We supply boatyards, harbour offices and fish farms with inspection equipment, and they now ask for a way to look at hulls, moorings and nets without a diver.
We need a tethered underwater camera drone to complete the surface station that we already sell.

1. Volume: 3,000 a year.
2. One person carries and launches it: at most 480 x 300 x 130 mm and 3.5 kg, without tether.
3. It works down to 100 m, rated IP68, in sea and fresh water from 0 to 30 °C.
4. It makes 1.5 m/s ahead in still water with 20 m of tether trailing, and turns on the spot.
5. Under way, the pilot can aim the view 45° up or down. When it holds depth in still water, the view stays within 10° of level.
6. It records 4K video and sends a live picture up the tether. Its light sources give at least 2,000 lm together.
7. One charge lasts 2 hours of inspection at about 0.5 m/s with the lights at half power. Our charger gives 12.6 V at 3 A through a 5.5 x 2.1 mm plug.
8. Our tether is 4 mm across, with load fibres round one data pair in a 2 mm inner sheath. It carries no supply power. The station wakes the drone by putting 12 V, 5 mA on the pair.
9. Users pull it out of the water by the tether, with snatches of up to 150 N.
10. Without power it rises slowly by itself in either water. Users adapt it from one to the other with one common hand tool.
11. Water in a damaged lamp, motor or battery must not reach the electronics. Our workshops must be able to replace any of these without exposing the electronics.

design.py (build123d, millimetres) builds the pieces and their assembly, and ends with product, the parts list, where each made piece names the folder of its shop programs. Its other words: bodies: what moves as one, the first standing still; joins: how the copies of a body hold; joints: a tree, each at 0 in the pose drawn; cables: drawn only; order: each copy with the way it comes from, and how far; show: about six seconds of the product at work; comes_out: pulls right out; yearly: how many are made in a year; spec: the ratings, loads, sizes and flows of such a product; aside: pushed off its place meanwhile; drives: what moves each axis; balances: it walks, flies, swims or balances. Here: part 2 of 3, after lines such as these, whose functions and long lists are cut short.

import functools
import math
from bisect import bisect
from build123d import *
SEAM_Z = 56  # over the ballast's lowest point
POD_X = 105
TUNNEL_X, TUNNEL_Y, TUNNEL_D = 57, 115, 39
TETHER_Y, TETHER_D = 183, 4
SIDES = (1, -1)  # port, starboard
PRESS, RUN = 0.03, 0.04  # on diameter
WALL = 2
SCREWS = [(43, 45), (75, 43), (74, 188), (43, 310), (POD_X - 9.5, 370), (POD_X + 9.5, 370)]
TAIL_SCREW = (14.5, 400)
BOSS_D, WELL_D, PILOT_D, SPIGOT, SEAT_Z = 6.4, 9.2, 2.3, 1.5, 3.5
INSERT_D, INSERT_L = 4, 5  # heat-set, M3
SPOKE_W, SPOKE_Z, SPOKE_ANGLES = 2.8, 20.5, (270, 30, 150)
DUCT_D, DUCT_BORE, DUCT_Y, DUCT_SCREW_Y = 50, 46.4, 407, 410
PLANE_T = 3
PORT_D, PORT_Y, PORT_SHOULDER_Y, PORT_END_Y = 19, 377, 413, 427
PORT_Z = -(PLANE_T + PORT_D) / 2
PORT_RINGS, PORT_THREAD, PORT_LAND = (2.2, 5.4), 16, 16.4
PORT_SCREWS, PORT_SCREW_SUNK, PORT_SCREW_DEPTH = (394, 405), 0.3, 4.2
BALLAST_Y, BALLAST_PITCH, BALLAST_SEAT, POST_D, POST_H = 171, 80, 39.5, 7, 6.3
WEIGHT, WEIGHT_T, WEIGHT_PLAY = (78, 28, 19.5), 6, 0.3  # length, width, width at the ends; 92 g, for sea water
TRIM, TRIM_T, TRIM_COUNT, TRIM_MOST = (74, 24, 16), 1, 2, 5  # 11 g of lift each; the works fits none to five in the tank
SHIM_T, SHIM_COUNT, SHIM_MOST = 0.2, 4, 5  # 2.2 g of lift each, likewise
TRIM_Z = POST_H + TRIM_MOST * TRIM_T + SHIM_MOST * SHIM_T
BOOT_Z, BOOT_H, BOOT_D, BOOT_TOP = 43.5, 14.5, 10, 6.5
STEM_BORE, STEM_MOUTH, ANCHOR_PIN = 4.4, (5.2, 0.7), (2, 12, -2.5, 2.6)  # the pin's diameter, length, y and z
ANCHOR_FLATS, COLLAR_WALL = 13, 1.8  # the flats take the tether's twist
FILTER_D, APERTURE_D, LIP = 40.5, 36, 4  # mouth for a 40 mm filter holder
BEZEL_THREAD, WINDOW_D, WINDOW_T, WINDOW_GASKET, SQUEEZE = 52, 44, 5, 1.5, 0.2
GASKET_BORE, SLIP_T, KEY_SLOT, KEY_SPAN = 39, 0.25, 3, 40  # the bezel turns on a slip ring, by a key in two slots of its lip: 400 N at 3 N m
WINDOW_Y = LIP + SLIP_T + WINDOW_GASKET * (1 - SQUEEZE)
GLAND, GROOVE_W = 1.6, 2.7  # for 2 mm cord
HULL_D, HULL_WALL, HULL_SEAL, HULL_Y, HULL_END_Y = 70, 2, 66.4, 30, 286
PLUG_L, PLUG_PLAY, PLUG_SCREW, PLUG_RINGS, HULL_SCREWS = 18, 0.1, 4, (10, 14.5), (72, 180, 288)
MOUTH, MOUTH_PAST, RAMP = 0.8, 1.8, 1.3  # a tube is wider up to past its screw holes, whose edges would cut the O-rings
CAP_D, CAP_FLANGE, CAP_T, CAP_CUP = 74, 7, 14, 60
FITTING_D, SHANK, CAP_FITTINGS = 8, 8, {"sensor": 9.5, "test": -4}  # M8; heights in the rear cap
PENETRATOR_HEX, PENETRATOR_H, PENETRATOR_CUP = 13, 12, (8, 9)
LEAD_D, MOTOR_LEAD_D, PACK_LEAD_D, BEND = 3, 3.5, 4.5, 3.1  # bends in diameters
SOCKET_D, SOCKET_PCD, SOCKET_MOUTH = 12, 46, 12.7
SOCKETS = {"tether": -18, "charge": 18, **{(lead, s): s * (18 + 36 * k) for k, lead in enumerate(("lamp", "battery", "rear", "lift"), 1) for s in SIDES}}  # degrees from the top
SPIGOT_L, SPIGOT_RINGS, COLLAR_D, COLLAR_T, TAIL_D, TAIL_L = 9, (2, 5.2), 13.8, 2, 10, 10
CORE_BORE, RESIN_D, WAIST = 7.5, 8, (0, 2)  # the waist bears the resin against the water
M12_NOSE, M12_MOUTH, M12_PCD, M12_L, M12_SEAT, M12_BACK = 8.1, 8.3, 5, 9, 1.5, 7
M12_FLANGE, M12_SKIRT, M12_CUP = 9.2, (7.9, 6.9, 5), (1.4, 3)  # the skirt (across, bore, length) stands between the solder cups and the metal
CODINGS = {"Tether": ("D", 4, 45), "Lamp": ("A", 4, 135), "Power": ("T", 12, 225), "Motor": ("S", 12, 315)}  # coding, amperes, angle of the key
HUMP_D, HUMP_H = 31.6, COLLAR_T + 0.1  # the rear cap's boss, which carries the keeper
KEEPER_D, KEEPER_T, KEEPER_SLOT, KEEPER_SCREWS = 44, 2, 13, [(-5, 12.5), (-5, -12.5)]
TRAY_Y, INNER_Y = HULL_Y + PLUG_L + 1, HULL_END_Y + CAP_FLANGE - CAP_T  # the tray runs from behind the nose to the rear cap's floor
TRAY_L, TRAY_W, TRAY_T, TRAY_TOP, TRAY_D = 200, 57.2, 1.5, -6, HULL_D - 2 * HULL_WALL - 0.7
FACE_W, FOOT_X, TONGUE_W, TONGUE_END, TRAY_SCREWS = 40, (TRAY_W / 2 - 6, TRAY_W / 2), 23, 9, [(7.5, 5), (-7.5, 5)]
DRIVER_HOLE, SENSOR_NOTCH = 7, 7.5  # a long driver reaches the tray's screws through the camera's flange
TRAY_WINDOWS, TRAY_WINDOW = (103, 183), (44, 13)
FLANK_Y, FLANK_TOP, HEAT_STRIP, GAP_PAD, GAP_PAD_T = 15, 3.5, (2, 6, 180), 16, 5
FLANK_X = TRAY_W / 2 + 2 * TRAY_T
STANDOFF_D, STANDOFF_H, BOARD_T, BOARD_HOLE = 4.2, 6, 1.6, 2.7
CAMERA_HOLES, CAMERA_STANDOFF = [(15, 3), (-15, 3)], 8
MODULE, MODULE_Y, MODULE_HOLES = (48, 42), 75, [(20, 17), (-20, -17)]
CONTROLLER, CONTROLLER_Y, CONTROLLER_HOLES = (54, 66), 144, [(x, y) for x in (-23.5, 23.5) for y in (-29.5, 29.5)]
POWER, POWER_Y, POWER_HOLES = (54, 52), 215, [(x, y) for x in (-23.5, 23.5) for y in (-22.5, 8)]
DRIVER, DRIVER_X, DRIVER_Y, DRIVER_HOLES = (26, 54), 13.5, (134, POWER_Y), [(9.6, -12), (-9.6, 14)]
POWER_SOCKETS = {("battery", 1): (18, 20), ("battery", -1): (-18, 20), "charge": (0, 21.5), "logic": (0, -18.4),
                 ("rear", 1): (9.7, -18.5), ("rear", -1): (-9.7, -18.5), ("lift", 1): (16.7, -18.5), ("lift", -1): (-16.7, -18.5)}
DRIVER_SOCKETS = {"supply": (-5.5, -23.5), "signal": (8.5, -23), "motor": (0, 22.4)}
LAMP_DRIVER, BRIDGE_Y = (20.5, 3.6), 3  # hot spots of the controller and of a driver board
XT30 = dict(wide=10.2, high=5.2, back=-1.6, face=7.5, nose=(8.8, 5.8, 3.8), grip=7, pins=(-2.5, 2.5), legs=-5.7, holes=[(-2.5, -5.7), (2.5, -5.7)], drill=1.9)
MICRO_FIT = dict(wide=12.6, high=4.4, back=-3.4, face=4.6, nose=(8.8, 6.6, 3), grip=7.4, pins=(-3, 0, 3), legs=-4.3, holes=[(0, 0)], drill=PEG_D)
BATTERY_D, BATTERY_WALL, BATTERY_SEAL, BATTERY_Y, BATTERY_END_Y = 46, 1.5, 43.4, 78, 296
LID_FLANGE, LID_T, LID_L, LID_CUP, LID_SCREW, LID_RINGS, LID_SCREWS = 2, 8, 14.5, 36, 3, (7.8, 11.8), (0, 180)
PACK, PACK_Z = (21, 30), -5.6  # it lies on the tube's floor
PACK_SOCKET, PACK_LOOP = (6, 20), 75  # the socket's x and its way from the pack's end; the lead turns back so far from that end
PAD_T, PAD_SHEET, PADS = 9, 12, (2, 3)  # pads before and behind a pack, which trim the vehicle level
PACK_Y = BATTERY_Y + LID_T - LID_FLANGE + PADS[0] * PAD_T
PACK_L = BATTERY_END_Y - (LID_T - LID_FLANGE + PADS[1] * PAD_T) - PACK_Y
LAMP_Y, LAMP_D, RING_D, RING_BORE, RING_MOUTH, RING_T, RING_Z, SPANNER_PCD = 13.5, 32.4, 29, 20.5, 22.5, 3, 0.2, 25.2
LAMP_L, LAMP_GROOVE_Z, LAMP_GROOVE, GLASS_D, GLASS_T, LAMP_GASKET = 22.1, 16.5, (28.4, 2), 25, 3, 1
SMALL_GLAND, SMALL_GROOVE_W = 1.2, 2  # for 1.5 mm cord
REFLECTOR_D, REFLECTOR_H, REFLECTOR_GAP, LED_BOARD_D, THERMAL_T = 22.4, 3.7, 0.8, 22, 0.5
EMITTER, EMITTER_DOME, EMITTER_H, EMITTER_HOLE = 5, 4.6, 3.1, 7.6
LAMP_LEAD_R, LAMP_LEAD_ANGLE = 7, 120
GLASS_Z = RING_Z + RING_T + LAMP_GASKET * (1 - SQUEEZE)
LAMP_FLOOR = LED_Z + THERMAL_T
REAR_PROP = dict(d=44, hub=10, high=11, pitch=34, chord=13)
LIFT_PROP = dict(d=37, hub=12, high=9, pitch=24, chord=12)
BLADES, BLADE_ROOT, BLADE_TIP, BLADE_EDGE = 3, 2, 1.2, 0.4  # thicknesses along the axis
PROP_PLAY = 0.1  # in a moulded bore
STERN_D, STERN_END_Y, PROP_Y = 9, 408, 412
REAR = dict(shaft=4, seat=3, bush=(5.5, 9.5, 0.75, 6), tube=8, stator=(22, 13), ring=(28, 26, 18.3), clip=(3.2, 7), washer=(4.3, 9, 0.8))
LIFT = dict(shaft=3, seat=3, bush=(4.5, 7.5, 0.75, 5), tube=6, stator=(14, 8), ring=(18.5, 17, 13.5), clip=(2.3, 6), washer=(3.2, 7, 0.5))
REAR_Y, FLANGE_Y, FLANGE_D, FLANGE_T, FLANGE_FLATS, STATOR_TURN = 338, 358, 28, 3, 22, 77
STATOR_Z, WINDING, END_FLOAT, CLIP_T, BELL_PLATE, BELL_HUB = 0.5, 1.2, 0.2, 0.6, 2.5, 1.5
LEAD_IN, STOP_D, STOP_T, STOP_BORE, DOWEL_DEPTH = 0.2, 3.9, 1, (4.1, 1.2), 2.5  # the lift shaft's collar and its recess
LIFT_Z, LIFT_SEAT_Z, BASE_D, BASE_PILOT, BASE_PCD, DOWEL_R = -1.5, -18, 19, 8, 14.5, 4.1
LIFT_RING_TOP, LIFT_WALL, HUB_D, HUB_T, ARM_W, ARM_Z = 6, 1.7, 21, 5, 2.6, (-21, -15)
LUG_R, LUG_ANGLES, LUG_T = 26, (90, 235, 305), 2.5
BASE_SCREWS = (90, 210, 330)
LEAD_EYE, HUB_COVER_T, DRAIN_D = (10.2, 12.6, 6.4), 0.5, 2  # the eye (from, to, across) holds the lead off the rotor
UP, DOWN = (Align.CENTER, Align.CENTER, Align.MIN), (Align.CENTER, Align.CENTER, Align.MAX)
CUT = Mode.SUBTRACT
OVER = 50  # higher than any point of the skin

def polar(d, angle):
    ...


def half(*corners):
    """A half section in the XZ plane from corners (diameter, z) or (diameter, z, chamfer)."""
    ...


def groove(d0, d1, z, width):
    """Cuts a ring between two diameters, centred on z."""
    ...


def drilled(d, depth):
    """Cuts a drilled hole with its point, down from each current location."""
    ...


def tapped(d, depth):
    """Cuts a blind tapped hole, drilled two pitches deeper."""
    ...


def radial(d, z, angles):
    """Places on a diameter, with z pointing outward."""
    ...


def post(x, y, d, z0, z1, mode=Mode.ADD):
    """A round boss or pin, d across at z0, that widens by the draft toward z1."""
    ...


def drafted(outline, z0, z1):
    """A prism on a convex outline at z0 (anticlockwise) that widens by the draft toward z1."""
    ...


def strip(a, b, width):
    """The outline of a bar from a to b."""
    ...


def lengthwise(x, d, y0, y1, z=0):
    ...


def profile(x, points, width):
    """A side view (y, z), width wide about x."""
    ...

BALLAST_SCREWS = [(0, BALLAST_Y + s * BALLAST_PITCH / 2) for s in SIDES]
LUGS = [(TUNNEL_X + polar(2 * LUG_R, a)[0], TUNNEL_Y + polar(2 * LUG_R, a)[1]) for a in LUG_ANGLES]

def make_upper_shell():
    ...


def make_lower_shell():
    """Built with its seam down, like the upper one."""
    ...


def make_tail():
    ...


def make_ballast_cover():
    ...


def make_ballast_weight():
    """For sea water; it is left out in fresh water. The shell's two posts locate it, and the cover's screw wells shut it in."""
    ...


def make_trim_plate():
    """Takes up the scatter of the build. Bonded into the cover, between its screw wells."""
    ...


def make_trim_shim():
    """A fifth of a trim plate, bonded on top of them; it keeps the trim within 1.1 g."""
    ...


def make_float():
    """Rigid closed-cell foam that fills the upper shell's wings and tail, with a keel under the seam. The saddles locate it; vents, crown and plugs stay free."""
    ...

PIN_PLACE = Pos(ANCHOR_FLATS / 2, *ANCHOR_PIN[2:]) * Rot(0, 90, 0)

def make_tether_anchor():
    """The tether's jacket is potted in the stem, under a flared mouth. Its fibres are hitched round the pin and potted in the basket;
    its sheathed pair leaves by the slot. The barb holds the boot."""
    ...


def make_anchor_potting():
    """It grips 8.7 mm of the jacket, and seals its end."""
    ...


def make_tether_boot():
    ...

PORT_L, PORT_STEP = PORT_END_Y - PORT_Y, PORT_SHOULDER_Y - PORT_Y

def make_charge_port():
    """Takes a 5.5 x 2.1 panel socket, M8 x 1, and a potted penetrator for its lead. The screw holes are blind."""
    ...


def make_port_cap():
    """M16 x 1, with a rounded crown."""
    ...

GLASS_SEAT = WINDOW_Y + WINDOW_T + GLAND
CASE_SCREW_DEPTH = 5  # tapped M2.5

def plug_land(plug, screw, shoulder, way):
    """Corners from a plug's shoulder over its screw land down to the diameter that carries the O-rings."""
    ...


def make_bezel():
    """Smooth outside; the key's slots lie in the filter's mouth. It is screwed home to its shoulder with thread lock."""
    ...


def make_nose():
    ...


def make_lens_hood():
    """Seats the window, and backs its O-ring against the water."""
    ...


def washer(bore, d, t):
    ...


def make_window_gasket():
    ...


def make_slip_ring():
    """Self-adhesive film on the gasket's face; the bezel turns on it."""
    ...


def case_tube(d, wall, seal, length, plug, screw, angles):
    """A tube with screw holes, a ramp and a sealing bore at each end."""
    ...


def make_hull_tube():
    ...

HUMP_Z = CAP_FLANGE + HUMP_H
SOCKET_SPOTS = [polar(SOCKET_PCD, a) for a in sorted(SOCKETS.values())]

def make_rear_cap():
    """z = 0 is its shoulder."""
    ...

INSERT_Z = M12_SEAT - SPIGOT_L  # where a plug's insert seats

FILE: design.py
def make_lead_plug():
    """z = 0 is its collar's face on the rear cap. The lead's sheath ends in the tail, and its cores are bared in the resin, within the insert's skirt, so no water creeps along them."""
    spigot, seat, (low, high) = SOCKET_D - PLUG_PLAY, M12_FLANGE + 0.1, WAIST
    with BuildPart() as part:
        revolve(half((RESIN_D, INSERT_Z), (seat, INSERT_Z), (seat, -SPIGOT_L), (spigot, -SPIGOT_L, 0.4), (spigot, 0), (COLLAR_D, 0), (COLLAR_D, COLLAR_T, 0.2),
                     (TAIL_D, COLLAR_T), (TAIL_D, TAIL_L, 0.3), (RESIN_D, TAIL_L), (RESIN_D, high), (CORE_BORE, high), (CORE_BORE, low), (RESIN_D, low)), Axis.Z)
        for z in SPIGOT_RINGS:
            groove(SOCKET_D - 2 * SMALL_GLAND, COLLAR_D, -z, SMALL_GROOVE_W)
    return part.part


def solder_cups(mode):
    with Locations((0, 0, INSERT_Z)), PolarLocations(M12_PCD / 2, 4):
        Cylinder(M12_CUP[0] / 2, M12_CUP[1], align=UP, mode=mode)


def make_plug_potting():
    (_, inside, length), (low, high), d, waist = M12_SKIRT, WAIST, RESIN_D - RUN, CORE_BORE - RUN
    with BuildPart() as part:
        revolve(half((0, INSERT_Z), (inside - RUN, INSERT_Z), (inside - RUN, INSERT_Z + length), (d, INSERT_Z + length), (d, low - RUN), (waist, low - RUN),
                     (waist, high), (d, high), (d, TAIL_L), (0, TAIL_L)), Axis.Z)
        solder_cups(CUT)
    return part.part


def make_plug_keeper():
    """Lies over the collars of all plugs; the leads drop into its notches."""
    low, high = sorted(CAP_FITTINGS.values())
    with BuildPart() as part:
        with BuildSketch() as plate:
            Circle(KEEPER_D / 2)
            with Locations(*SOCKET_SPOTS):
                Circle(TAIL_D / 2 + 0.3, mode=CUT)
            fillet([v for v in plate.vertices() if abs(v.Y) > 0.1 and math.hypot(v.X, v.Y) > KEEPER_D / 2 - 0.1], 0.8)
            SlotCenterPoint(((low + high) / 2, 0), (high, 0), KEEPER_SLOT, mode=CUT)
            with Locations(*KEEPER_SCREWS):
                Circle(1.7, mode=CUT)
        extrude(amount=KEEPER_T)
    return part.part


# ================================================================ tray and boards; the tray's y is the product's, from its front face
def tray_standoffs():
    """Places (x, y) of the standoffs that stand up, and of those that hang."""
    up = [(x, y0 + y) for y0, holes in ((MODULE_Y, MODULE_HOLES), (CONTROLLER_Y, CONTROLLER_HOLES), (POWER_Y, POWER_HOLES)) for x, y in holes]
    down = [(-x, MODULE_Y + y) for x, y in MODULE_HOLES] + [(s * DRIVER_X - x, y0 + y) for y0 in DRIVER_Y for s in SIDES for x, y in DRIVER_HOLES]
    return up, down


def tray_face():
    """The camera's flange, seen from the front: x across, y up from the hull's axis. With the two feet it centres the tray in the tube."""
    with BuildSketch() as face:
        Circle(TRAY_D / 2)
        with Locations((0, TRAY_TOP + TRAY_T)):
            Rectangle(FACE_W, OVER, align=(Align.CENTER, Align.MIN), mode=Mode.INTERSECT)
        with Locations(*CAMERA_HOLES):
            Circle(STANDOFF_D / 2, mode=CUT)
        with Locations(*TRAY_SCREWS):
            Circle(DRIVER_HOLE / 2, mode=CUT)
    return face.sketch


def tray_feet():
    with BuildSketch() as feet:
        Circle(TRAY_D / 2)
        with Locations(*[(s * sum(FOOT_X) / 2, TRAY_TOP - 2 * TRAY_T) for s in SIDES]):
            Rectangle(FOOT_X[1] - FOOT_X[0], OVER, align=(Align.CENTER, Align.MAX), mode=Mode.INTERSECT)
    return feet.sketch


def tray_tab():
    """Screwed to the rear cap, so that tube and nose come off with all leads plugged. Its screws stand higher than standoffs and pads."""
    with BuildSketch() as tab:
        with Locations((0, TRAY_TOP + TRAY_T)):
            Rectangle(TONGUE_W, TONGUE_END - TRAY_TOP - TRAY_T, align=(Align.CENTER, Align.MIN))
        fillet(tab.vertices().group_by(Axis.Y)[-1], 2)
        SlotCenterPoint((0, TONGUE_END), (0, TRAY_SCREWS[0][1]), SENSOR_NOTCH, mode=CUT)
        with Locations(*TRAY_SCREWS):
            Circle(BOARD_HOLE / 2, mode=CUT)
    return tab.sketch


TRAY_END = INNER_Y - TRAY_Y


def tray_floor():
    with BuildSketch() as floor:
        with Locations((0, 2 * TRAY_T)):
            Rectangle(TRAY_W, TRAY_L - 2 * TRAY_T, align=(Align.CENTER, Align.MIN))
        with Locations((0, TRAY_END - 2 * TRAY_T)):
            Rectangle(TONGUE_W, OVER, align=(Align.CENTER, Align.MAX))
        with Locations(*[(0, y - TRAY_Y) for y in TRAY_WINDOWS]):
            RectangleRounded(*TRAY_WINDOW, 3, mode=CUT)
        with Locations(*[(x, y - TRAY_Y) for spots in tray_standoffs() for x, y in spots]):
            Circle(STANDOFF_D / 2, mode=CUT)
    return floor.sketch


def make_tray():
    with BuildPart() as part:
        extrude(Plane.XY.offset(TRAY_TOP) * tray_floor(), TRAY_T, dir=(0, 0, -1))
        for flange, y in ((tray_face(), 0), (tray_feet(), 0), (tray_tab(), TRAY_END - TRAY_T)):
            extrude(Plane.XZ.offset(-y) * flange, TRAY_T, dir=(0, 1, 0))
        bends = [(0, FACE_W, (2 * TRAY_T, TRAY_TOP + TRAY_T), 180), (0, TONGUE_W, (TRAY_END - 2 * TRAY_T, TRAY_TOP + TRAY_T), 270),
                 *((s * sum(FOOT_X) / 2, FOOT_X[1] - FOOT_X[0], (2 * TRAY_T, TRAY_TOP - 2 * TRAY_T), 90) for s in SIDES)]
        for x, width, centre, quadrant in bends:
            with BuildSketch(Plane.YZ.offset(x)):
                with Locations(centre):
                    Circle(2 * TRAY_T)
                    Circle(TRAY_T, mode=CUT)
                    Rectangle(10, 10, quadrant, align=Align.MIN, mode=Mode.INTERSECT)
            extrude(amount=width / 2, both=True)
        with BuildSketch(Plane.XZ.offset(-FLANK_Y)):
            with Locations((TRAY_W / 2, TRAY_TOP + TRAY_T)):
                Circle(2 * TRAY_T)
                Circle(TRAY_T, mode=CUT)
                Rectangle(10, 10, 270, align=Align.MIN, mode=Mode.INTERSECT)
            with Locations((FLANK_X, TRAY_TOP + TRAY_T)):
                Rectangle(TRAY_T, FLANK_TOP - TRAY_TOP - TRAY_T, align=(Align.MAX, Align.MIN))
            mirror(about=Plane.YZ)
        extrude(amount=TRAY_L - FLANK_Y, dir=(0, 1, 0))
    return part.part


def board(size, holes, header=None, sockets=()):
    with BuildPart() as part:
        with BuildSketch():
            RectangleRounded(*size, 2)
            with Locations(*holes):
                Circle(BOARD_HOLE / 2, mode=CUT)
            for socket in sockets:
                with Locations(socket), Locations(*header["holes"]):
                    Circle(header["drill"] / 2, mode=CUT)
        extrude(amount=BOARD_T)
    return part.part


def make_controller_board():
    return board(CONTROLLER, CONTROLLER_HOLES)


def make_power_board():
    return board(POWER, POWER_HOLES, XT30, [POWER_SOCKETS["battery", s] for s in SIDES])


def make_driver_board():
    return board(DRIVER, DRIVER_HOLES, MICRO_FIT, [DRIVER_SOCKETS["motor"]])


# ================================================================ batteries and lamps
def make_battery_tube():
    return case_tube(BATTERY_D, BATTERY_WALL, BATTERY_SEAL, BATTERY_END_Y - BATTERY_Y, LID_L, LID_SCREW, LID_SCREWS)


def make_battery_cap():
    """z = 0 is its shoulder."""
    plug, floor = BATTERY_SEAL - PLUG_PLAY, LID_FLANGE - LID_T
    with BuildPart() as part:
        revolve(half((FITTING_D, LID_FLANGE), (FITTING_D, floor), (LID_CUP, floor), (LID_CUP, -LID_L, 0.5), (plug, -LID_L, 0.6),
                     *plug_land(plug, LID_SCREW, 0, -1)[::-1], (BATTERY_D, 0), (BATTERY_D, LID_FLANGE, 0.4)), Axis.Z)
        for z in LID_RINGS:
            groove(BATTERY_SEAL - 2 * GLAND, BATTERY_D, -z, GROOVE_W)
        with Locations(*radial(plug + MOUTH, -LID_SCREW, LID_SCREWS)):
            tapped(2.5, CASE_SCREW_DEPTH)
    return part.part


def make_battery_pad():
    """Self-adhesive, and squeezed by a quarter. Its slot opens over the pack: gas reaches the relief valve, and the lead drops into it."""
    with BuildPart() as part:
        with BuildSketch():
            Circle(LID_CUP / 2)
            SlotCenterPoint((LID_CUP / 2, 0), (0, 0), PAD_SHEET, mode=CUT)
        extrude(amount=PAD_SHEET)
    return part.part


LAMP_RELIEF = GLASS_Z + 0.4


def make_lamp_body():
    """M29 x 0.75 in its mouth. The glass bears on a ledge, and an O-ring seals round its edge."""
    seat, gland, floor = GLASS_Z + GLASS_T, GLASS_D + 2 * SMALL_GLAND, LAMP_RELIEF + SMALL_GROOVE_W
    with BuildPart() as part:
        revolve(half((RING_D, 0), (LAMP_D, 0, 0.3), (LAMP_D, LAMP_L, 0.5), (0, LAMP_L), (0, LAMP_FLOOR), (REFLECTOR_D + 0.1, LAMP_FLOOR), (REFLECTOR_D + 0.1, seat),
                     (GLASS_D + 0.2, seat), (GLASS_D + 0.2, floor), (gland, floor), (gland, LAMP_RELIEF), (RING_D, LAMP_RELIEF)), Axis.Z)
        groove(RING_D - 1, RING_D + 0.3, LAMP_RELIEF - 0.6, 1.2)
        groove(LAMP_GROOVE[0], LAMP_D + 1, LAMP_GROOVE_Z, LAMP_GROOVE[1])
        with Locations((LAMP_LEAD_R, 0, LAMP_L)):
            Cylinder(FITTING_D / 2, LAMP_L - LAMP_FLOOR, align=DOWN, mode=CUT)
    return part.part


def make_lamp_ring():
    with BuildPart() as part:
        revolve(half((RING_MOUTH, 0), (RING_D, 0, 0.3), (RING_D, RING_T, 0.3), (RING_BORE, RING_T), (RING_BORE, RING_T - 1)), Axis.Z)
        with Locations(*[Pos(s * SPANNER_PCD / 2, 0, 0) * Rot(180, 0, 0) for s in SIDES]):
            drilled(1.2, 1.5)
    return part.part


def make_lamp_gasket():
    return washer(RING_BORE, RING_D - 1, LAMP_GASKET)


def make_reflector():
    """An O-ring between it and the glass presses the LED board onto its pad."""
    with BuildPart() as part:
        revolve(half((20, 0), (REFLECTOR_D - 0.1, 0), (REFLECTOR_D - 0.2, REFLECTOR_H), (20.2, REFLECTOR_H), (20.1, 1.4), (19.4, 1.4),
                     (EMITTER_HOLE + 1, REFLECTOR_H - 0.3), (EMITTER_HOLE, REFLECTOR_H - 0.3), (EMITTER_HOLE, REFLECTOR_H - 1.3), (20, 0.2)), Axis.Z)
    return part.part


# ================================================================ thrusters; z runs from the end of the stator tube toward the base
STERN_L, FLANGE_Z = STERN_END_Y - REAR_Y, FLANGE_Y - REAR_Y
BASE_Z = LIFT_Z - LIFT_SEAT_Z  # the lift base's underside
BASE_T, PILOT_H = 3, 1


def stator_end(motor):
    return STATOR_Z + motor["stator"][1]


def bell_face(motor):
    """Where the bell's hub runs on the bush."""
    return -motor["bush"][2] - END_FLOAT


def clip_z(motor):
    return (STERN_L if motor is REAR else BASE_Z + PILOT_H) + motor["bush"][2] + END_FLOAT + motor["washer"][2]


def make_stern_tube():
    bore, tube, step = REAR["bush"][0], REAR["tube"] - RUN, stator_end(REAR)
    with BuildPart() as part:
        revolve(half((bore, 0, LEAD_IN), (tube, 0, 0.3), (tube, step), (11, step), (11, FLANGE_Z), (FLANGE_D, FLANGE_Z, 0.3), (FLANGE_D, FLANGE_Z + FLANGE_T, 0.3),
                     (STERN_D, FLANGE_Z + FLANGE_T), (STERN_D, STERN_L, 0.4), (bore, STERN_L, LEAD_IN)), Axis.Z)
        Box(FLANGE_FLATS, OVER, 3 * STERN_L, mode=Mode.INTERSECT)
    return part.part


def make_lift_base():
    bore, tube, step, pilot = LIFT["bush"][0], LIFT["tube"] - RUN, stator_end(LIFT), BASE_PILOT - 0.2
    with BuildPart() as part:
        revolve(half((bore, 0, LEAD_IN), (tube, 0, 0.2), (tube, step), (7.5, step), (7.5, BASE_Z - BASE_T), (BASE_D, BASE_Z - BASE_T, 0.3), (BASE_D, BASE_Z, 0.3),
                     (pilot, BASE_Z), (pilot, BASE_Z + PILOT_H, 0.3), (bore, BASE_Z + PILOT_H, LEAD_IN)), Axis.Z)
        with Locations(*[(*polar(BASE_PCD, -a), BASE_Z) for a in BASE_SCREWS]):
            Cylinder(1, BASE_T, align=DOWN, mode=CUT)
    return part.part


BELL_VENTS = (17, 4, 4)  # pitch circle, drill, count
LIFT_VENTS = (12.8, 2.5, 4, 45)  # likewise, and the first one's angle from the drive pin; they open beside the propeller's hub


def bell(motor, boss, recess=None):
    """The rotor's end plate, from its hub's face at z = 0 outward. The shaft is pressed in until its shoulder meets that face, or the floor of a recess."""
    d, seat, _ = motor["ring"]
    hub, top = motor["tube"], BELL_HUB + BELL_PLATE + 1
    outer = [(hub, top), (hub, top + boss, 0.3)] if boss else []
    mouth = [(motor["seat"], recess[1], LEAD_IN), recess, (recess[0], 0)] if recess else [(motor["seat"], 0, LEAD_IN)]
    return half(*mouth, (hub, 0), (hub, BELL_HUB), (seat - 2 * RUN, BELL_HUB, 0.3), (seat - 2 * RUN, top - 1.2), (d, top - 1.2), (d, top, 0.5), *outer, (motor["seat"], top + boss))


BELL_TOP, REAR_BOSS = BELL_HUB + BELL_PLATE + 1, 2


def make_rear_bell():
    with BuildPart() as part:
        revolve(bell(REAR, REAR_BOSS), Axis.Z)
        with PolarLocations(BELL_VENTS[0] / 2, BELL_VENTS[2]):
            Cylinder(BELL_VENTS[1] / 2, 20, mode=CUT)
    return part.part


def make_lift_bell():
    """The rotor stands mouth down: its air leaves by the vents, so that water reaches bush and stator."""
    circle, drill, count, first = LIFT_VENTS
    with BuildPart() as part:
        revolve(bell(LIFT, 0, STOP_BORE), Axis.Z)
        with Locations((DOWEL_R, 0, BELL_TOP)):
            drilled(2, DOWEL_DEPTH)
        with PolarLocations(circle / 2, count, first):
            Cylinder(drill / 2, BELL_TOP, align=UP, mode=CUT)
    return part.part


PIN_Z, PIN_HOLE, NUT_ROOM = PROP_Y - REAR_Y + 0.85, 1.6, 5.5
REAR_SHAFT_ENDS = (bell_face(REAR) - BELL_TOP - REAR_BOSS, PROP_Y - REAR_Y + REAR_PROP["high"] + NUT_ROOM)
LIFT_SHAFT_ENDS = (bell_face(LIFT) - BELL_TOP - LIFT_PROP["high"] - NUT_ROOM, clip_z(LIFT) + CLIP_T + 1)
THREAD_L = 7  # M3


def make_rear_shaft():
    """Knurled where the bell is pressed on, with retaining compound that keeps the water out. Shoulder and clip groove set the end float."""
    (z0, z1), d, seat, face = REAR_SHAFT_ENDS, REAR["shaft"], REAR["seat"] + PRESS, bell_face(REAR)
    with BuildPart() as part:
        revolve(half((0, z0), (seat, z0, 0.3), (seat, face), (d - RUN, face), (d - RUN, z1 - THREAD_L, 0.2), (3, z1 - THREAD_L), (3, z1, 0.4), (0, z1)), Axis.Z)
        groove(REAR["clip"][0], 6, clip_z(REAR) + CLIP_T / 2, CLIP_T + 0.05)
        with Locations((0, 0, PIN_Z)):
            Cylinder(PIN_HOLE / 2, 6, rotation=(0, 90, 0), mode=CUT)
    return part.part


STOP_Z = bell_face(LIFT) - STOP_BORE[1]  # where the lift shaft's collar meets the bell


def make_lift_shaft():
    """Knurled and sealed in its bell like the rear shaft. Collar and clip groove set the end float."""
    (z0, z1), d, seat, top = LIFT_SHAFT_ENDS, LIFT["shaft"], LIFT["seat"] + PRESS, bell_face(LIFT) - BELL_TOP
    with BuildPart() as part:
        revolve(half((0, z0), (3, z0, 0.4), (3, z0 + THREAD_L), (d - RUN, z0 + THREAD_L), (d - RUN, top), (seat, top), (seat, STOP_Z),
                     (STOP_D, STOP_Z), (STOP_D, STOP_Z + STOP_T), (d - RUN, STOP_Z + STOP_T), (d - RUN, z1, 0.2), (0, z1)), Axis.Z)
        groove(LIFT["clip"][0], 6, clip_z(LIFT) + CLIP_T / 2, CLIP_T + 0.05)
    return part.part


BLADE_SPAN = 50  # degrees to each side of a blade's middle


def blade_section(prop, hand, angle, r0, r1):
    """The ends of the blade's mid-line at an angle, on a helix of the propeller's pitch."""
    z = prop["high"] / 2 + hand * prop["pitch"] * angle / 360
    return [Vector(*polar(2 * r, angle), z) for r in (r0, r1)]


def foil(prop, hand, angle):
    """A blade's section, at an angle along its elliptic outline: biconvex about the helix, so that it drives both ways."""
    r0, r1 = prop["hub"] / 2 - 1.5, prop["d"] / 2
    along_blade, across = polar(2, angle)
    x, thick = (r0 + r1 - (r1 - r0) * along_blade) / 2, (BLADE_ROOT + BLADE_TIP + (BLADE_ROOT - BLADE_TIP) * along_blade) / 2
    faces = []
    for side in SIDES:
        points = []
        for k in range(-4, 5):
            y, t = k / 4 * across * prop["chord"] / 2, BLADE_EDGE + (thick - BLADE_EDGE) * (1 - abs(k / 4) ** 3)
            points.append(Vector(x, y, prop["high"] / 2 + hand * prop["pitch"] * math.atan2(y, x) / math.tau + side * t / 2))
        faces.append(Edge.make_spline(points[::side]))
    return Wire([faces[0], Edge.make_line(faces[0] @ 1, faces[1] @ 0), faces[1], Edge.make_line(faces[1] @ 1, faces[0] @ 0)])


def propeller(prop, hand, bore):
    """Three blades on a hub that tapers from its middle toward both ends, with its drive face at z = 0."""
    high = prop["high"]
    blade = Solid.make_loft([foil(prop, hand, angle) for angle in range(20, 171, 15)])
    with BuildPart() as part:
        revolve(half((bore, 0), (prop["hub"] - 0.2, 0), (prop["hub"], high / 2), (prop["hub"] - 0.2, high, 0.8), (bore, high)), Axis.Z)
        add([blade.rotate(Axis.Z, 360 * k / BLADES) for k in range(BLADES)])
        if prop is REAR_PROP:
            Box(7.4, 1.7, 1.7, align=UP, mode=CUT)  # for the drive pin
        else:
            with Locations((-DOWEL_R, 0)):
                Cylinder(1 + PROP_PLAY, 4, align=UP, mode=CUT)  # for the drive dowel
            for angle in range(-120, 180, 60):
                post(*polar(7.6, angle), 2, high - 2.5, 0, mode=CUT)  # cored out
    return part.part


def make_rear_propeller_right():
    return propeller(REAR_PROP, 1, REAR["shaft"] + PROP_PLAY)


def make_rear_propeller_left():
    return propeller(REAR_PROP, -1, REAR["shaft"] + PROP_PLAY)


def make_lift_propeller_right():
    return propeller(LIFT_PROP, 1, LIFT["shaft"] + PROP_PLAY)


def make_lift_propeller_left():
    return propeller(LIFT_PROP, -1, LIFT["shaft"] + PROP_PLAY)


LIFT_LEAD_Z = ARM_Z[1] + LEAD_D / 2 + 0.2
LUG_Z = LIFT_RING_TOP - LUG_T

def lift_duct_blank():
    """Ring, three arms, the lead's eye, motor seat and screw lugs; z counts from the seam."""
    r, seat = TUNNEL_D / 2, LIFT_SEAT_Z
    with BuildPart() as part:
        post(0, 0, TUNNEL_D + 2 * LIFT_WALL - 0.4, seat, LIFT_RING_TOP)
        for a in LUG_ANGLES:
            with BuildSketch(Plane.XY.offset(LUG_Z)):
                SlotCenterPoint(polar(2 * LUG_R - 8, a), polar(2 * LUG_R, a), 7.5)
                with Locations(polar(2 * LUG_R, a)):
                    Circle(1.6, mode=CUT)
            extrude(amount=LUG_T)
        post(0, 0, TUNNEL_D - 0.4, seat, LIFT_RING_TOP, mode=CUT)
        for a in SPOKE_ANGLES:
            add(drafted(strip(polar(BASE_PILOT + 4, a), polar(TUNNEL_D + 2.6, a), ARM_W - 0.1), ARM_Z[0], seat))
            add(drafted(strip(polar(BASE_D + 1, a), polar(TUNNEL_D + 1, a), ARM_W - 0.2), ARM_Z[1], seat))
        add(drafted(strip((0, -LEAD_EYE[0]), (0, -LEAD_EYE[1]), LEAD_EYE[2]), LIFT_LEAD_Z + LEAD_EYE[2] / 2, seat))
        post(0, 0, HUB_D, seat - HUB_T, seat)
        post(0, 0, BASE_PILOT, seat, seat - HUB_T, mode=CUT)  # right through: the shaft's end turns free in it, over the hub cover
        for a in BASE_SCREWS:
            post(*polar(BASE_PCD, a), 4.2, seat - 2, seat - HUB_T, mode=CUT)
            with Locations((*polar(BASE_PCD, a), seat)):
                Cylinder(1.1, 2, align=DOWN, mode=CUT)
            post(*polar(BASE_PCD, a + 60), 3.6, seat - HUB_T + 1.8, seat, mode=CUT)
    return part.part


def make_lift_duct():
    with BuildPart() as part:
        add(lift_duct_blank())
        add(lengthwise(0, LEAD_D + 0.2, -TUNNEL_D, 1 - LEAD_EYE[0], LIFT_LEAD_Z), mode=CUT)
    return part.part


def make_hub_cover():
    """Self-adhesive film over the hub's screws; it keeps line off the shaft's end, and drains in the middle."""
    return washer(DRAIN_D, HUB_D - 0.6, HUB_COVER_T)


# ================================================================ bought parts
HEADS = {"pan 2": (4, 1.6), "pan 2.5": (5, 2.1), "pan 3": (5.6, 2.4), "tapping 2.9": (5.5, 2.4), "button 2.5": (4.7, 1.4)}


def cross_recess(d, top):
    with Locations((0, 0, top)):
        for turn in (0, 90):
            Box(d * 0.55, d * 0.14, d * 0.22, rotation=(0, 0, turn), align=DOWN, mode=CUT)


def make_screw(kind, d, length):
    head, high = HEADS[f"{kind} {d}"]
    tip = (0.6, 0.8 * d) if kind == "tapping" else (0.77 * d, 0.12 * d)
    crown = [(head, 0.2), (0.8 * head, 0.65 * high), (0.45 * head, high)] if kind == "button" else [(head, 0.45 * high), (0.85 * head, 0.82 * high), (0.6 * head, high)]
    with BuildPart() as part:
        revolve(half((0, -length), (tip[0], -length), (d, tip[1] - length), (d, 0), (head, 0), *crown, (0, high)), Axis.Z)
        if kind == "button":
            extrude(Plane.XY.offset(high) * hexagon(1.5), -0.9, mode=CUT)
        else:
            cross_recess(head, high)
    return part.part


def hexagon(across):
    return Face(Wire.make_polygon([polar(across / math.cos(math.pi / 6), a) for a in range(0, 360, 60)]))


def make_countersunk_screw(d, length, head, tapping=False):
    tip = (0.4, 0.8 * d) if tapping else (0.8 * d, 0.1 * d)
    with BuildPart() as part:
        revolve(half((0, -length), (tip[0], -length), (d, tip[1] - length), (d, (d - head) / 2), (head, 0), (0, 0)), Axis.Z)
        if tapping:
            cross_recess(head, 0)
        else:
            extrude(hexagon(2), -1.3, mode=CUT)
    return part.part


def make_lock_nut():
    with BuildPart() as part:
        extrude(hexagon(5.5), 2.4)
        revolve(half((0, 2.4), (5.2, 2.4), (5.2, 4, 0.4), (0, 4)), Axis.Z)
        Cylinder(1.5, 10, mode=CUT)
    return part.part


def make_clip(motor):
    seat, d = motor["clip"]
    with BuildPart() as part:
        add(washer(seat, d, CLIP_T))
        with Locations((d / 2, 0)):
            Box(d, 0.8 * seat, 2, mode=CUT)
    return part.part


def make_dowel(d, length):
    with BuildPart() as part:
        revolve(half((0, 0), (d, 0, d / 10), (d, length, d / 10), (0, length)), Axis.Z)
    return part.part


def make_o_ring(bore, cord):
    with BuildPart() as part:
        Torus((bore + cord) / 2, cord / 2)
    return part.part


def make_disc(d, t):
    with BuildPart() as part:
        revolve(half((0, 0), (d, 0, 0.2), (d, t, 0.2), (0, t)), Axis.Z)
    return part.part


def make_insert():
    with BuildPart() as part:
        revolve(half((3, 0), (3, -INSERT_L), (INSERT_D, -INSERT_L), (INSERT_D, 0)), Axis.Z)
    return part.part


def make_jack():
    with BuildPart() as part:
        revolve(half((0, -13), (6.5, -13), (6.5, -8), (8, -8), (8, 0), (10, 0), (10, 2), (5.7, 2), (5.7, -7), (2, -7), (2, 1), (0, 1)), Axis.Z)
    return part.part


def fitting_foot():
    """An M8 shank, with a seat for an O-ring 8 x 1 under its flange."""
    return half((0, -SHANK), (FITTING_D, -SHANK, 0.6), (FITTING_D, 0.8), (10.6, 0.8), (10.6, 0), (12, 0), (12, 2), (0, 2))


def make_bulkhead(high):
    with BuildPart() as part:
        revolve(fitting_foot(), Axis.Z)
        extrude(Plane.XY.offset(2) * hexagon(9), 3)
        revolve(half((0, 2), (7.5, 2), (7.5, high, 0.4), (0, high)), Axis.Z)
    return part.part


def make_depth_sensor():
    with BuildPart() as part:
        add(make_bulkhead(7))
        with Locations((0, 0, 7)):
            Cylinder(1.5, 1.5, align=DOWN, mode=CUT)
        with Locations((0, 0, -SHANK)):
            Cylinder(3, CAP_T + HUMP_H - SHANK, align=DOWN)
    return part.part


def make_penetrator():
    """A lead's sheath ends in the cup, and its cores are bared there in the resin; only they pass the shank."""
    with BuildPart() as part:
        revolve(fitting_foot(), Axis.Z)
        extrude(Plane.XY.offset(1) * hexagon(PENETRATOR_HEX), 5)
        revolve(half((0, 2), (11, 2), (11, PENETRATOR_H, 0.4), (0, PENETRATOR_H)), Axis.Z)
        with Locations((0, 0, PENETRATOR_H)):
            CounterBoreHole(2, PENETRATOR_CUP[0] / 2, PENETRATOR_CUP[1])
    return part.part


def make_lead_potting():
    with BuildPart() as part:
        Cylinder((PENETRATOR_CUP[0] - RUN) / 2, PENETRATOR_CUP[1], align=DOWN)
    return part.part


def make_plug_insert(key):
    """Four sockets and a keyway, and four solder cups in an insulating skirt; z as in the plug."""
    skirt, inside, length = M12_SKIRT
    with BuildPart() as part:
        revolve(half((0, INSERT_Z), (0, INSERT_Z - M12_L), (M12_NOSE, INSERT_Z - M12_L, 0.4), (M12_NOSE, -SPIGOT_L), (M12_FLANGE, -SPIGOT_L), (M12_FLANGE, INSERT_Z),
                     (skirt, INSERT_Z), (skirt, INSERT_Z + length), (inside, INSERT_Z + length), (inside, INSERT_Z)), Axis.Z)
        solder_cups(Mode.ADD)
        with Locations((0, 0, INSERT_Z - M12_L)):
            with PolarLocations(M12_PCD / 2, 4):
                Cylinder(0.55, M12_L - 2, align=UP, mode=CUT)
            with PolarLocations(M12_NOSE / 2, 1, key):
                Box(1.8, 1.5, M12_L - M12_SEAT, align=UP, mode=CUT)
    return part.part


def make_cap_insert(key):
    """Four pins and a key in a shroud; its flange lies on the rear cap's floor. z as in the plug."""
    mouth, floor, shroud, flange = -SPIGOT_L - 0.2, INSERT_Z - M12_L - 0.3, SOCKET_D - PLUG_PLAY, SOCKET_D + 1.4
    with BuildPart() as part:
        revolve(half((0, floor), (M12_MOUTH, floor), (M12_MOUTH, mouth, 0.3), (shroud, mouth, 0.3), (shroud, -CAP_T), (flange, -CAP_T), (flange, -CAP_T - 1.5),
                     (shroud, -CAP_T - 1.5), (shroud, -CAP_T - M12_BACK, 0.5), (0, -CAP_T - M12_BACK)), Axis.Z)
        with Locations((0, 0, floor)):
            with PolarLocations(M12_PCD / 2, 4):
                Cylinder(0.5, 5.5, align=UP)
            with PolarLocations(M12_MOUTH / 2, 1, key):
                Box(1.5, 1.2, mouth - floor - 0.4, align=UP)
    return part.part


def make_header(kind):
    """A connector that lies on a board and opens toward y; its contacts aren't drawn"""
    wide, deep, high = kind["nose"]
    with BuildPart() as part:
        with Locations((0, (kind["back"] + kind["face"]) / 2)):
            Box(kind["wide"], kind["face"] - kind["back"], kind["high"], align=UP)
        with Locations(*[(x, (kind["legs"] + kind["back"]) / 2) for x in kind["pins"]]):
            Box(1, kind["back"] - kind["legs"] + 1, kind["high"] / 2, align=UP)
        with Locations(*kind["holes"]):
            Cylinder(kind["drill"] / 2 - 0.1, BOARD_T + 1, align=DOWN)
        with Locations((0, kind["face"], kind["high"] / 2)):
            Box(wide + RUN, 2 * deep + 0.4, high + RUN, mode=CUT)
    return part.part


def make_header_plug(kind):
    wide, deep, high = kind["nose"]
    with BuildPart() as part:
        with Locations((0, kind["face"] - deep / 2, kind["high"] / 2)):
            Box(wide, deep, high)
        with Locations((0, kind["face"] + kind["grip"] / 2)):
            Box(wide + 1.2, kind["grip"], kind["high"], align=UP)
        if kind is MICRO_FIT:
            face, top = kind["face"], kind["high"]
            add(profile(0, [(face - 4, top + 1), (face + 1, top + 1), (face + 1, top), (face + 2.5, top), (face + 2.5, top + 1.6), (face + 6, top + 2.4), (face + 6, top + 3.4), (face - 4, top + 2.2)], 3.4))  # latch
    return part.part


def make_led_board():
    with BuildPart() as part:
        Cylinder(LED_BOARD_D / 2, BOARD_T, align=UP)
        with Locations((LAMP_LEAD_R, 0)):
            Cylinder(1.5, BOARD_T, align=UP, mode=CUT)
    return part.part


def make_emitter():
    with BuildPart() as part:
        with Locations((0, 0, EMITTER_H - EMITTER_DOME / 2)):
            Sphere(EMITTER_DOME / 2, arc_size1=0, align=UP)
        Box(EMITTER, EMITTER, EMITTER_H - EMITTER_DOME / 2, align=UP)
    return part.part


def make_block(*size):
    with BuildPart() as part:
        Box(*size, align=UP)
    return part.part


def make_bush(motor):
    """Its flange stands on z = 0."""
    d, flange, t, length = motor["bush"]
    with BuildPart() as part:
        revolve(half((motor["shaft"] + 0.02, t - length), (d + PRESS, t - length, 0.2), (d + PRESS, 0), (flange, 0), (flange, t), (motor["shaft"] + 0.02, t)), Axis.Z)
    return part.part


def make_stator(motor):
    """Nine wound teeth, and the potted joint of their leads."""
    d, high = motor["stator"]
    yoke = motor["tube"] + (3.6 if motor is REAR else 1.8)
    with BuildPart() as part:
        with BuildSketch(Plane.XY.offset(STATOR_Z)):
            Circle(d / 2)
            Circle(d / 2 - 0.7, mode=CUT)
            with PolarLocations(d / 2, 9, 20):
                Rectangle(2, d / 18, mode=CUT)
            Circle(yoke / 2)
            Circle(motor["tube"] / 2, mode=CUT)
        extrude(amount=high)
        with Locations((0, 0, STATOR_Z + high / 2)), PolarLocations((yoke + d) / 4 - 0.35, 9):
            Box((d - yoke) / 2 - 0.5, d / 6, high + 2 * WINDING)
        with Locations(((yoke + d) / 4, 0, STATOR_Z + high + 1)):
            Box((d - yoke) / 2 - 0.6, d / 6 + 1, 3.6, align=UP)
    return part.part


def make_magnet_ring(motor):
    """A steel sleeve with twelve magnets; z as in the motor."""
    d, bore, length = motor["ring"]
    with BuildPart() as part:
        with BuildSketch(Plane.XY.offset(STATOR_Z)):
            Circle(bore / 2 + 0.1)
            Circle(motor["stator"][0] / 2 + 0.35, mode=CUT)
            with PolarLocations(bore / 2, 12):
                Rectangle(6, d / 22, mode=CUT)
        extrude(amount=motor["stator"][1])
        start = bell_face(motor) - BELL_TOP + 1.2
        revolve(half((bore, start), (d, start), (d, start + length), (bore, start + length)), Axis.Z)
    return part.part


PACK_TOP = PACK_Z + PACK[0] / 2
SOCKET_ON_PACK = Plane((PACK_TOP, PACK_SOCKET[0], PACK_L - PACK_SOCKET[1]), x_dir=(0, -1, 0), z_dir=(1, 0, 0)).location


def make_pack():
    """About its tube's axis. Its XT30 socket lies on its back and opens forward."""
    wide, deep, high = XT30["nose"]
    with BuildPart() as part:
        with BuildSketch():
            with Locations((PACK_Z, 0)):
                RectangleRounded(*PACK, 2)
        extrude(amount=PACK_L)
        with Locations(SOCKET_ON_PACK):
            Box(XT30["wide"], 2 * XT30["face"], XT30["high"], align=UP)
            with Locations((0, XT30["face"], XT30["high"] / 2)):
                Box(wide + RUN, 2 * deep + 0.4, high + RUN, mode=CUT)
    return part.part


CAMERA_Y = TRAY_Y + TRAY_T - CAMERA_STANDOFF


def make_camera():
    """From the back of its board toward the lens; y is up."""
    with BuildPart() as part:
        add(board((38, 30), CAMERA_HOLES))
        Box(18, 18, 10, align=UP)
        revolve(half((0, 10), (12, 10), (12, 20), (14.5, 20), (14.5, 27, 0.4), (11, 27), (11, 26.4), (6, 27.2), (0, 27.5)), Axis.Z)
    return part.part


def make_module(chips):
    with BuildPart() as part:
        add(board(MODULE, MODULE_HOLES))
        for x, y, w, h, high in chips:
            with Locations((x, y, BOARD_T)):
                Box(w, h, high, align=UP)
    return part.part


MODEM_PARTS = [(-4, -4, 14, 14, 1.5), (12, -8, 10, 12, 6), (0, 8, 7, 5, 5), (7, 17, 6, 5, 5), (-14, 17, 10, 5, 5)]
VIDEO_PARTS = [(0, 0, 22, 22, 5), (-17, 2, 8, 12, 1.5), (0, -18, 16, 5, 2), (5.5, 18, 7, 5, 4), (-12, 18, 9, 5, 4)]


def make_thermal_pad():
    with BuildPart() as part:
        Cylinder(LED_BOARD_D / 2, THERMAL_T, align=UP)
        with Locations((LAMP_LEAD_R, 0)):
            Cylinder(3.3, 2, mode=CUT)
    return part.part


def make_desiccant():
    with BuildPart() as part:
        Box(26, 14, 4, align=UP)
        fillet(part.edges().group_by(Axis.Z)[-1], 1.5)
    return part.part


# ================================================================ places
def at(x, y, z, flip=False, turn=0):
    """Upright, or with z down."""
    return Pos(x, y, SEAM_Z + z) * Rot(0, 180 * flip, turn)


def along(x, y, z, way=1, turn=0):
    """With z toward the tail (or the nose), and x up."""
    return Plane((x, y, SEAM_Z + z), x_dir=(0, 0, 1), z_dir=(0, way, 0)).location * Rot(0, 0, turn)


def cap_hole(name):
    """x and z of a socket in the rear cap."""
    return polar(SOCKET_PCD, SOCKETS[name])[::-1]


def coded(coding):
    """The sockets that share a coding."""
    kinds = {"tether": "Tether", "charge": "Power", "battery": "Power", "lamp": "Lamp", "rear": "Motor", "lift": "Motor"}
    return [name for name in SOCKETS if kinds[name if isinstance(name, str) else name[0]] == coding]


def gap_pads():
    """Places (x, y) of the pads on the tray, and of those under it."""
    return ([(0, MODULE_Y), *((s * (LAMP_DRIVER[0] - 2), CONTROLLER_Y + LAMP_DRIVER[1]) for s in SIDES)],
            [*((s * (GAP_PAD / 2 + 1), MODULE_Y) for s in SIDES), *((s * DRIVER_X, y + BRIDGE_Y) for y in DRIVER_Y for s in SIDES)])


def lead(d, finish, *corners):
    """A cable along a line of corners, bent to a little over three diameters."""
    points = [Vector(x, y, SEAM_Z + z) for x, y, z in corners]
    ways = [(b - a).normalized() for a, b in zip(points, points[1:])]
    through = [(points[0], ways[0])]
    for p, a, b in zip(points[1:], ways, ways[1:]):
        reach = max(BEND * d, 4) * math.tan(math.radians(a.get_angle(b)) / 2)
        through += [(q, way) for q, way in ((p - a * reach, a), (p + b * reach, b)) if (q - through[-1][0]).dot(way) > 0.5]
    through.append((points[-1], ways[-1]))
    return {"d": d, "finish": finish, "through": [["frame", [round(v, 2) for v in p], [round(v, 3) for v in way]] for p, way in through]}


if __name__ == "__main__":
    FLIP = Rot(180, 0, 0)
    hull, rear_cap = along(0, 0, 0), along(0, HULL_END_Y, 0)
    rear = [along(s * POD_X, REAR_Y, 0) for s in SIDES]
    lift = [at(s * TUNNEL_X, TUNNEL_Y, LIFT_Z) * FLIP for s in SIDES]
    rear_bells, lift_bells = ([m * Pos(0, 0, bell_face(motor)) * FLIP for m in places] for places, motor in ((rear, REAR), (lift, LIFT)))
    rear_props = [m * Pos(0, 0, PROP_Y - REAR_Y) for m in rear]
    lift_props = [b * Pos(0, 0, BELL_TOP) * Rot(0, 0, 180) for b in lift_bells]
    prop_tops = [p * Pos(0, 0, prop["high"]) for places, prop in ((rear_props, REAR_PROP), (lift_props, LIFT_PROP)) for p in places]
    lamps = [along(s * POD_X, LAMP_Y, 0, turn=-s * LAMP_LEAD_ANGLE) for s in SIDES]
    lids = [along(s * POD_X, y, 0, way) for s in SIDES for y, way in ((BATTERY_Y, -1), (BATTERY_END_Y, 1))]
    sockets = {name: rear_cap * Pos(*polar(SOCKET_PCD, angle), CAP_FLANGE) for name, angle in SOCKETS.items()}
    on_hump = {name: rear_cap * Pos(x, 0, HUMP_Z) for name, x in CAP_FITTINGS.items()}
    port = along(0, PORT_Y, PORT_Z)
    on_front_lids, on_rear_lids = ([p * Pos(0, 0, LID_FLANGE) for p in lids[k::2]] for k in (0, 1))
    penetrators = [*on_rear_lids, *(p * Pos(LAMP_LEAD_R, 0, LAMP_L) for p in lamps), port * FLIP]
    pad_ys = [*(PACK_Y + (k + 0.5) * PAD_T for k in range(-PADS[0], 0)), *(PACK_Y + PACK_L + (k + 0.5) * PAD_T for k in range(PADS[1]))]
    standing, hanging = tray_standoffs()
    upper_z, lower_z = TRAY_TOP - TRAY_T + STANDOFF_H, TRAY_TOP - STANDOFF_H
    pads_on, pads_under = gap_pads()
    pad_sunk = (GAP_PAD_T - STANDOFF_H + TRAY_T) / 2  # a gap pad is squeezed by a tenth
    drivers = [at(s * DRIVER_X, y, lower_z, flip=True) for y in DRIVER_Y for s in SIDES]
    motor_sockets = [p * Pos(*DRIVER_SOCKETS["motor"], BOARD_T) for p in drivers]
    battery_sockets = [at(0, POWER_Y, upper_z) * Pos(*POWER_SOCKETS["battery", s], BOARD_T) for s in SIDES]
    forward = Rot(90, 0, 0)
    shell_screws = [(s * x, y) for x, y in SCREWS for s in SIDES]
    tail_screws = [(s * TAIL_SCREW[0], TAIL_SCREW[1]) for s in SIDES]
    lugs = [(s * TUNNEL_X + x - TUNNEL_X, y) for s in SIDES for x, y in LUGS]

    battery_tube, battery_cap, battery_pad, pack = make_battery_tube(), make_battery_cap(), make_battery_pad(), make_pack()
    lamp_body, lamp_ring, lamp_gasket, reflector, led_board = make_lamp_body(), make_lamp_ring(), make_lamp_gasket(), make_reflector(), make_led_board()
    stern_tube, rear_bell, rear_shaft, rear_stator, rear_ring, rear_bush = make_stern_tube(), make_rear_bell(), make_rear_shaft(), make_stator(REAR), make_magnet_ring(REAR), make_bush(REAR)
    lift_base, lift_bell, lift_shaft, lift_stator, lift_ring, lift_bush = make_lift_base(), make_lift_bell(), make_lift_shaft(), make_stator(LIFT), make_magnet_ring(LIFT), make_bush(LIFT)
    lift_duct, driver_board, lead_plug, plug_potting = make_lift_duct(), make_driver_board(), make_lead_plug(), make_plug_potting()
    plug_inserts, cap_inserts = ({coding: make(key) for coding, (_, _, key) in CODINGS.items()} for make in (make_plug_insert, make_cap_insert))
    penetrator, lead_potting, relief_valve, tail_screw, keeper_screw = make_penetrator(), make_lead_potting(), make_bulkhead(7), make_screw("pan", 3, 10), make_screw("pan", 3, 8)
    battery_header, battery_plug, motor_header, motor_plug = make_header(XT30), make_header_plug(XT30), make_header(MICRO_FIT), make_header_plug(MICRO_FIT)
    gap_pad, heat_strip, emitter = make_block(GAP_PAD, GAP_PAD, GAP_PAD_T), make_block(*HEAT_STRIP), make_emitter()
    plug_ring, reflector_ring = make_o_ring(9.5, 1.5), make_o_ring(20, 1)
    lamp_glass, thermal_pad = make_disc(GLASS_D, GLASS_T), make_thermal_pad()
    hull_ring, battery_ring, small_ring, lamp_seal, port_ring = make_o_ring(63, 2), make_o_ring(40, 2), make_o_ring(8, 1), make_o_ring(GLASS_D, 1.5), make_o_ring(14, 1.5)
    shell_screw, case_screw, board_screw, base_screw = make_screw("tapping", 2.9, 9.5), make_screw("button", 2.5, 5), make_screw("pan", 2.5, 6), make_screw("pan", 2, 5)
    duct_screw, port_screw, ballast_screw = make_countersunk_screw(2.2, 6.5, 4.2, True), make_countersunk_screw(3, 6, 6.72), make_screw("pan", 3, 6)
    standoff, camera_standoff, insert = washer(2.5, STANDOFF_D, STANDOFF_H), washer(2.5, STANDOFF_D, CAMERA_STANDOFF), make_insert()
    nut, nut_washer, thrust_washer, drive_pin, dowel = make_lock_nut(), washer(*LIFT["washer"]), washer(*REAR["washer"]), make_dowel(1.5, 7), make_dowel(2, 6)
    rear_clip, lift_clip, hub_cover, trim_plate, trim_shim = make_clip(REAR), make_clip(LIFT), make_hub_cover(), make_trim_plate(), make_trim_shim()

    assembly = Compound(children=[
        at(0, 0, 0) * make_upper_shell(),  # Upper shell-1
        at(0, 0, 0, flip=True) * make_lower_shell(),  # Lower shell-1
        *[at(x, y, -SEAT_Z, flip=True) * shell_screw for x, y in shell_screws],  # Shell screw
        at(0, 0, 0) * make_tail(),  # Tail-1
        *[at(x, y, -SEAT_Z, flip=True) * tail_screw for x, y in tail_screws],  # Tail screw
        *[at(s * POD_X, DUCT_SCREW_Y, up * (DUCT_D / 2 - 0.05), flip=up < 0) * duct_screw for s in SIDES for up in SIDES],  # Duct screw
        at(0, BALLAST_Y, -BALLAST_SEAT, flip=True) * make_ballast_cover(),  # Ballast cover-1
        at(0, BALLAST_Y, -BALLAST_SEAT - WEIGHT_PLAY, flip=True) * make_ballast_weight(),  # Ballast weight-1
        *[at(0, BALLAST_Y, -BALLAST_SEAT - TRIM_Z + k * TRIM_T) * trim_plate for k in range(TRIM_COUNT)],  # Trim plate
        *[at(0, BALLAST_Y, -BALLAST_SEAT - TRIM_Z + TRIM_COUNT * TRIM_T + k * SHIM_T) * trim_shim for k in range(SHIM_COUNT)],  # Trim shim
        *[at(x, y, -BALLAST_SEAT - POST_H, flip=True) * insert for x, y in BALLAST_SCREWS],  # Insert
        *[at(x, y, PLANE_T / 2, flip=True) * insert for x, y in tail_screws],  # Insert
        *[at(x, y, -BALLAST_SEAT - POST_H - WALL, flip=True) * ballast_screw for x, y in BALLAST_SCREWS],  # Ballast screw
        at(0, 0, 0) * make_float(),  # Float-1
        at(0, TETHER_Y, HULL_D / 2) * make_tether_anchor(),  # Tether anchor-1
        at(0, TETHER_Y, HULL_D / 2) * PIN_PLACE * Pos(0, 0, -(ANCHOR_FLATS + ANCHOR_PIN[1]) / 2) * make_dowel(*ANCHOR_PIN[:2]),  # Anchor pin-1
        at(0, TETHER_Y, HULL_D / 2) * make_anchor_potting(),  # Anchor potting-1
        at(0, TETHER_Y, BOOT_Z) * make_tether_boot(),  # Tether boot-1
        port * make_charge_port(),  # Charge port-1
        port * Pos(0, 0, PORT_STEP) * make_port_cap(),  # Port cap-1
        port * Pos(0, 0, PORT_L - 2) * make_jack(),  # Charge socket-1
        *[port * Pos(0, 0, PORT_STEP + z) * port_ring for z in PORT_RINGS],  # Port O-ring
        *[at(0, y, PLANE_T / 2 - PORT_SCREW_SUNK - 0.04) * port_screw for y in PORT_SCREWS],  # Port screw
        hull * make_bezel(),  # Bezel-1
        hull * make_nose(),  # Nose-1
        hull * Pos(0, 0, LIP) * make_slip_ring(),  # Slip ring-1
        hull * Pos(0, 0, LIP + SLIP_T - WINDOW_GASKET * SQUEEZE / 2) * make_window_gasket(),  # Window gasket-1
        hull * Pos(0, 0, WINDOW_Y) * make_disc(WINDOW_D, WINDOW_T),  # Window-1
        hull * Pos(0, 0, GLASS_SEAT - GLAND / 2) * make_o_ring(40, 2),  # Window O-ring-1
        hull * Pos(0, 0, GLASS_SEAT - GLAND) * make_lens_hood(),  # Lens hood-1
        hull * Pos(0, 0, HULL_Y) * make_hull_tube(),  # Hull tube-1
        rear_cap * make_rear_cap(),  # Rear cap-1
        *[hull * Pos(0, 0, y + way * z) * hull_ring for y, way in ((HULL_Y, 1), (HULL_END_Y, -1)) for z in PLUG_RINGS],  # Hull O-ring
        *[hull * p * case_screw for y in (HULL_Y + PLUG_SCREW, HULL_END_Y - PLUG_SCREW) for p in radial(HULL_D, y, HULL_SCREWS)],  # Case screw
        *[p * lead_plug for p in sockets.values()],  # Lead plug
        *[p * plug_potting for p in sockets.values()],  # Plug potting
        *[p * Pos(0, 0, -z) * plug_ring for p in sockets.values() for z in SPIGOT_RINGS],  # Plug O-ring
        *[sockets[name] * plug_inserts["Tether"] for name in coded("Tether")],  # Tether plug insert
        *[sockets[name] * plug_inserts["Lamp"] for name in coded("Lamp")],  # Lamp plug insert
        *[sockets[name] * plug_inserts["Power"] for name in coded("Power")],  # Power plug insert
        *[sockets[name] * plug_inserts["Motor"] for name in coded("Motor")],  # Motor plug insert
        *[sockets[name] * cap_inserts["Tether"] for name in coded("Tether")],  # Tether cap insert
        *[sockets[name] * cap_inserts["Lamp"] for name in coded("Lamp")],  # Lamp cap insert
        *[sockets[name] * cap_inserts["Power"] for name in coded("Power")],  # Power cap insert
        *[sockets[name] * cap_inserts["Motor"] for name in coded("Motor")],  # Motor cap insert
        rear_cap * Pos(0, 0, HUMP_Z) * make_plug_keeper(),  # Plug keeper-1
        *[rear_cap * Pos(x, y, HUMP_Z + KEEPER_T) * keeper_screw for x, y in KEEPER_SCREWS],  # Keeper screw
        *[p * penetrator for p in penetrators],  # Penetrator
        *[p * Pos(0, 0, PENETRATOR_H) * lead_potting for p in penetrators],  # Lead potting
        *[p * relief_valve for p in on_front_lids],  # Relief valve
        on_hump["test"] * make_bulkhead(5.5),  # Test plug-1
        on_hump["sensor"] * make_depth_sensor(),  # Depth sensor-1
        *[p * Pos(0, 0, 0.4) * small_ring for p in [*penetrators, *on_front_lids, *on_hump.values()]],  # Fitting O-ring
        at(0, TRAY_Y, 0) * make_tray(),  # Tray-1
        *[at(x, y, TRAY_TOP - TRAY_T) * standoff for x, y in standing],  # Standoff
        *[at(x, y, TRAY_TOP, flip=True) * standoff for x, y in hanging],  # Standoff
        *[at(x, TRAY_Y + TRAY_T, z) * forward * camera_standoff for x, z in CAMERA_HOLES],  # Camera standoff
        at(0, CAMERA_Y, 0) * forward * make_camera(),  # Camera-1
        at(0, MODULE_Y, upper_z) * make_module(MODEM_PARTS),  # Tether modem-1
        at(0, MODULE_Y, lower_z, flip=True) * make_module(VIDEO_PARTS),  # Video processor-1
        at(0, CONTROLLER_Y, upper_z) * make_controller_board(),  # Controller board-1
        at(0, POWER_Y, upper_z) * make_power_board(),  # Power board-1
        *[p * driver_board for p in drivers],  # Driver board
        *[p * battery_header for p in battery_sockets],  # Battery header
        *[p * battery_plug for p in battery_sockets],  # Battery plug
        *[p * motor_header for p in motor_sockets],  # Motor header
        *[p * motor_plug for p in motor_sockets],  # Motor plug
        *[at(x, y, TRAY_TOP - pad_sunk) * gap_pad for x, y in pads_on],  # Gap pad
        *[at(x, y, TRAY_TOP - TRAY_T + pad_sunk, flip=True) * gap_pad for x, y in pads_under],  # Gap pad
        *[along(s * (FLANK_X + HEAT_STRIP[0] / 2), TRAY_Y + (FLANK_Y + TRAY_L - HEAT_STRIP[2]) / 2, 0, turn=90) * heat_strip for s in SIDES],  # Heat strip
        *[at(x, y, upper_z + BOARD_T) * board_screw for x, y in standing],  # Board screw
        *[at(x, y, lower_z - BOARD_T, flip=True) * board_screw for x, y in hanging],  # Board screw
        *[at(x, CAMERA_Y - BOARD_T, z) * forward * board_screw for x, z in CAMERA_HOLES],  # Board screw

        *[at(x, INNER_Y - TRAY_T, z) * forward * board_screw for x, z in TRAY_SCREWS],  # Board screw
        at(0, TRAY_Y + TRAY_T, 17) * Rot(-90, 0, 0) * make_desiccant(),  # Desiccant-1
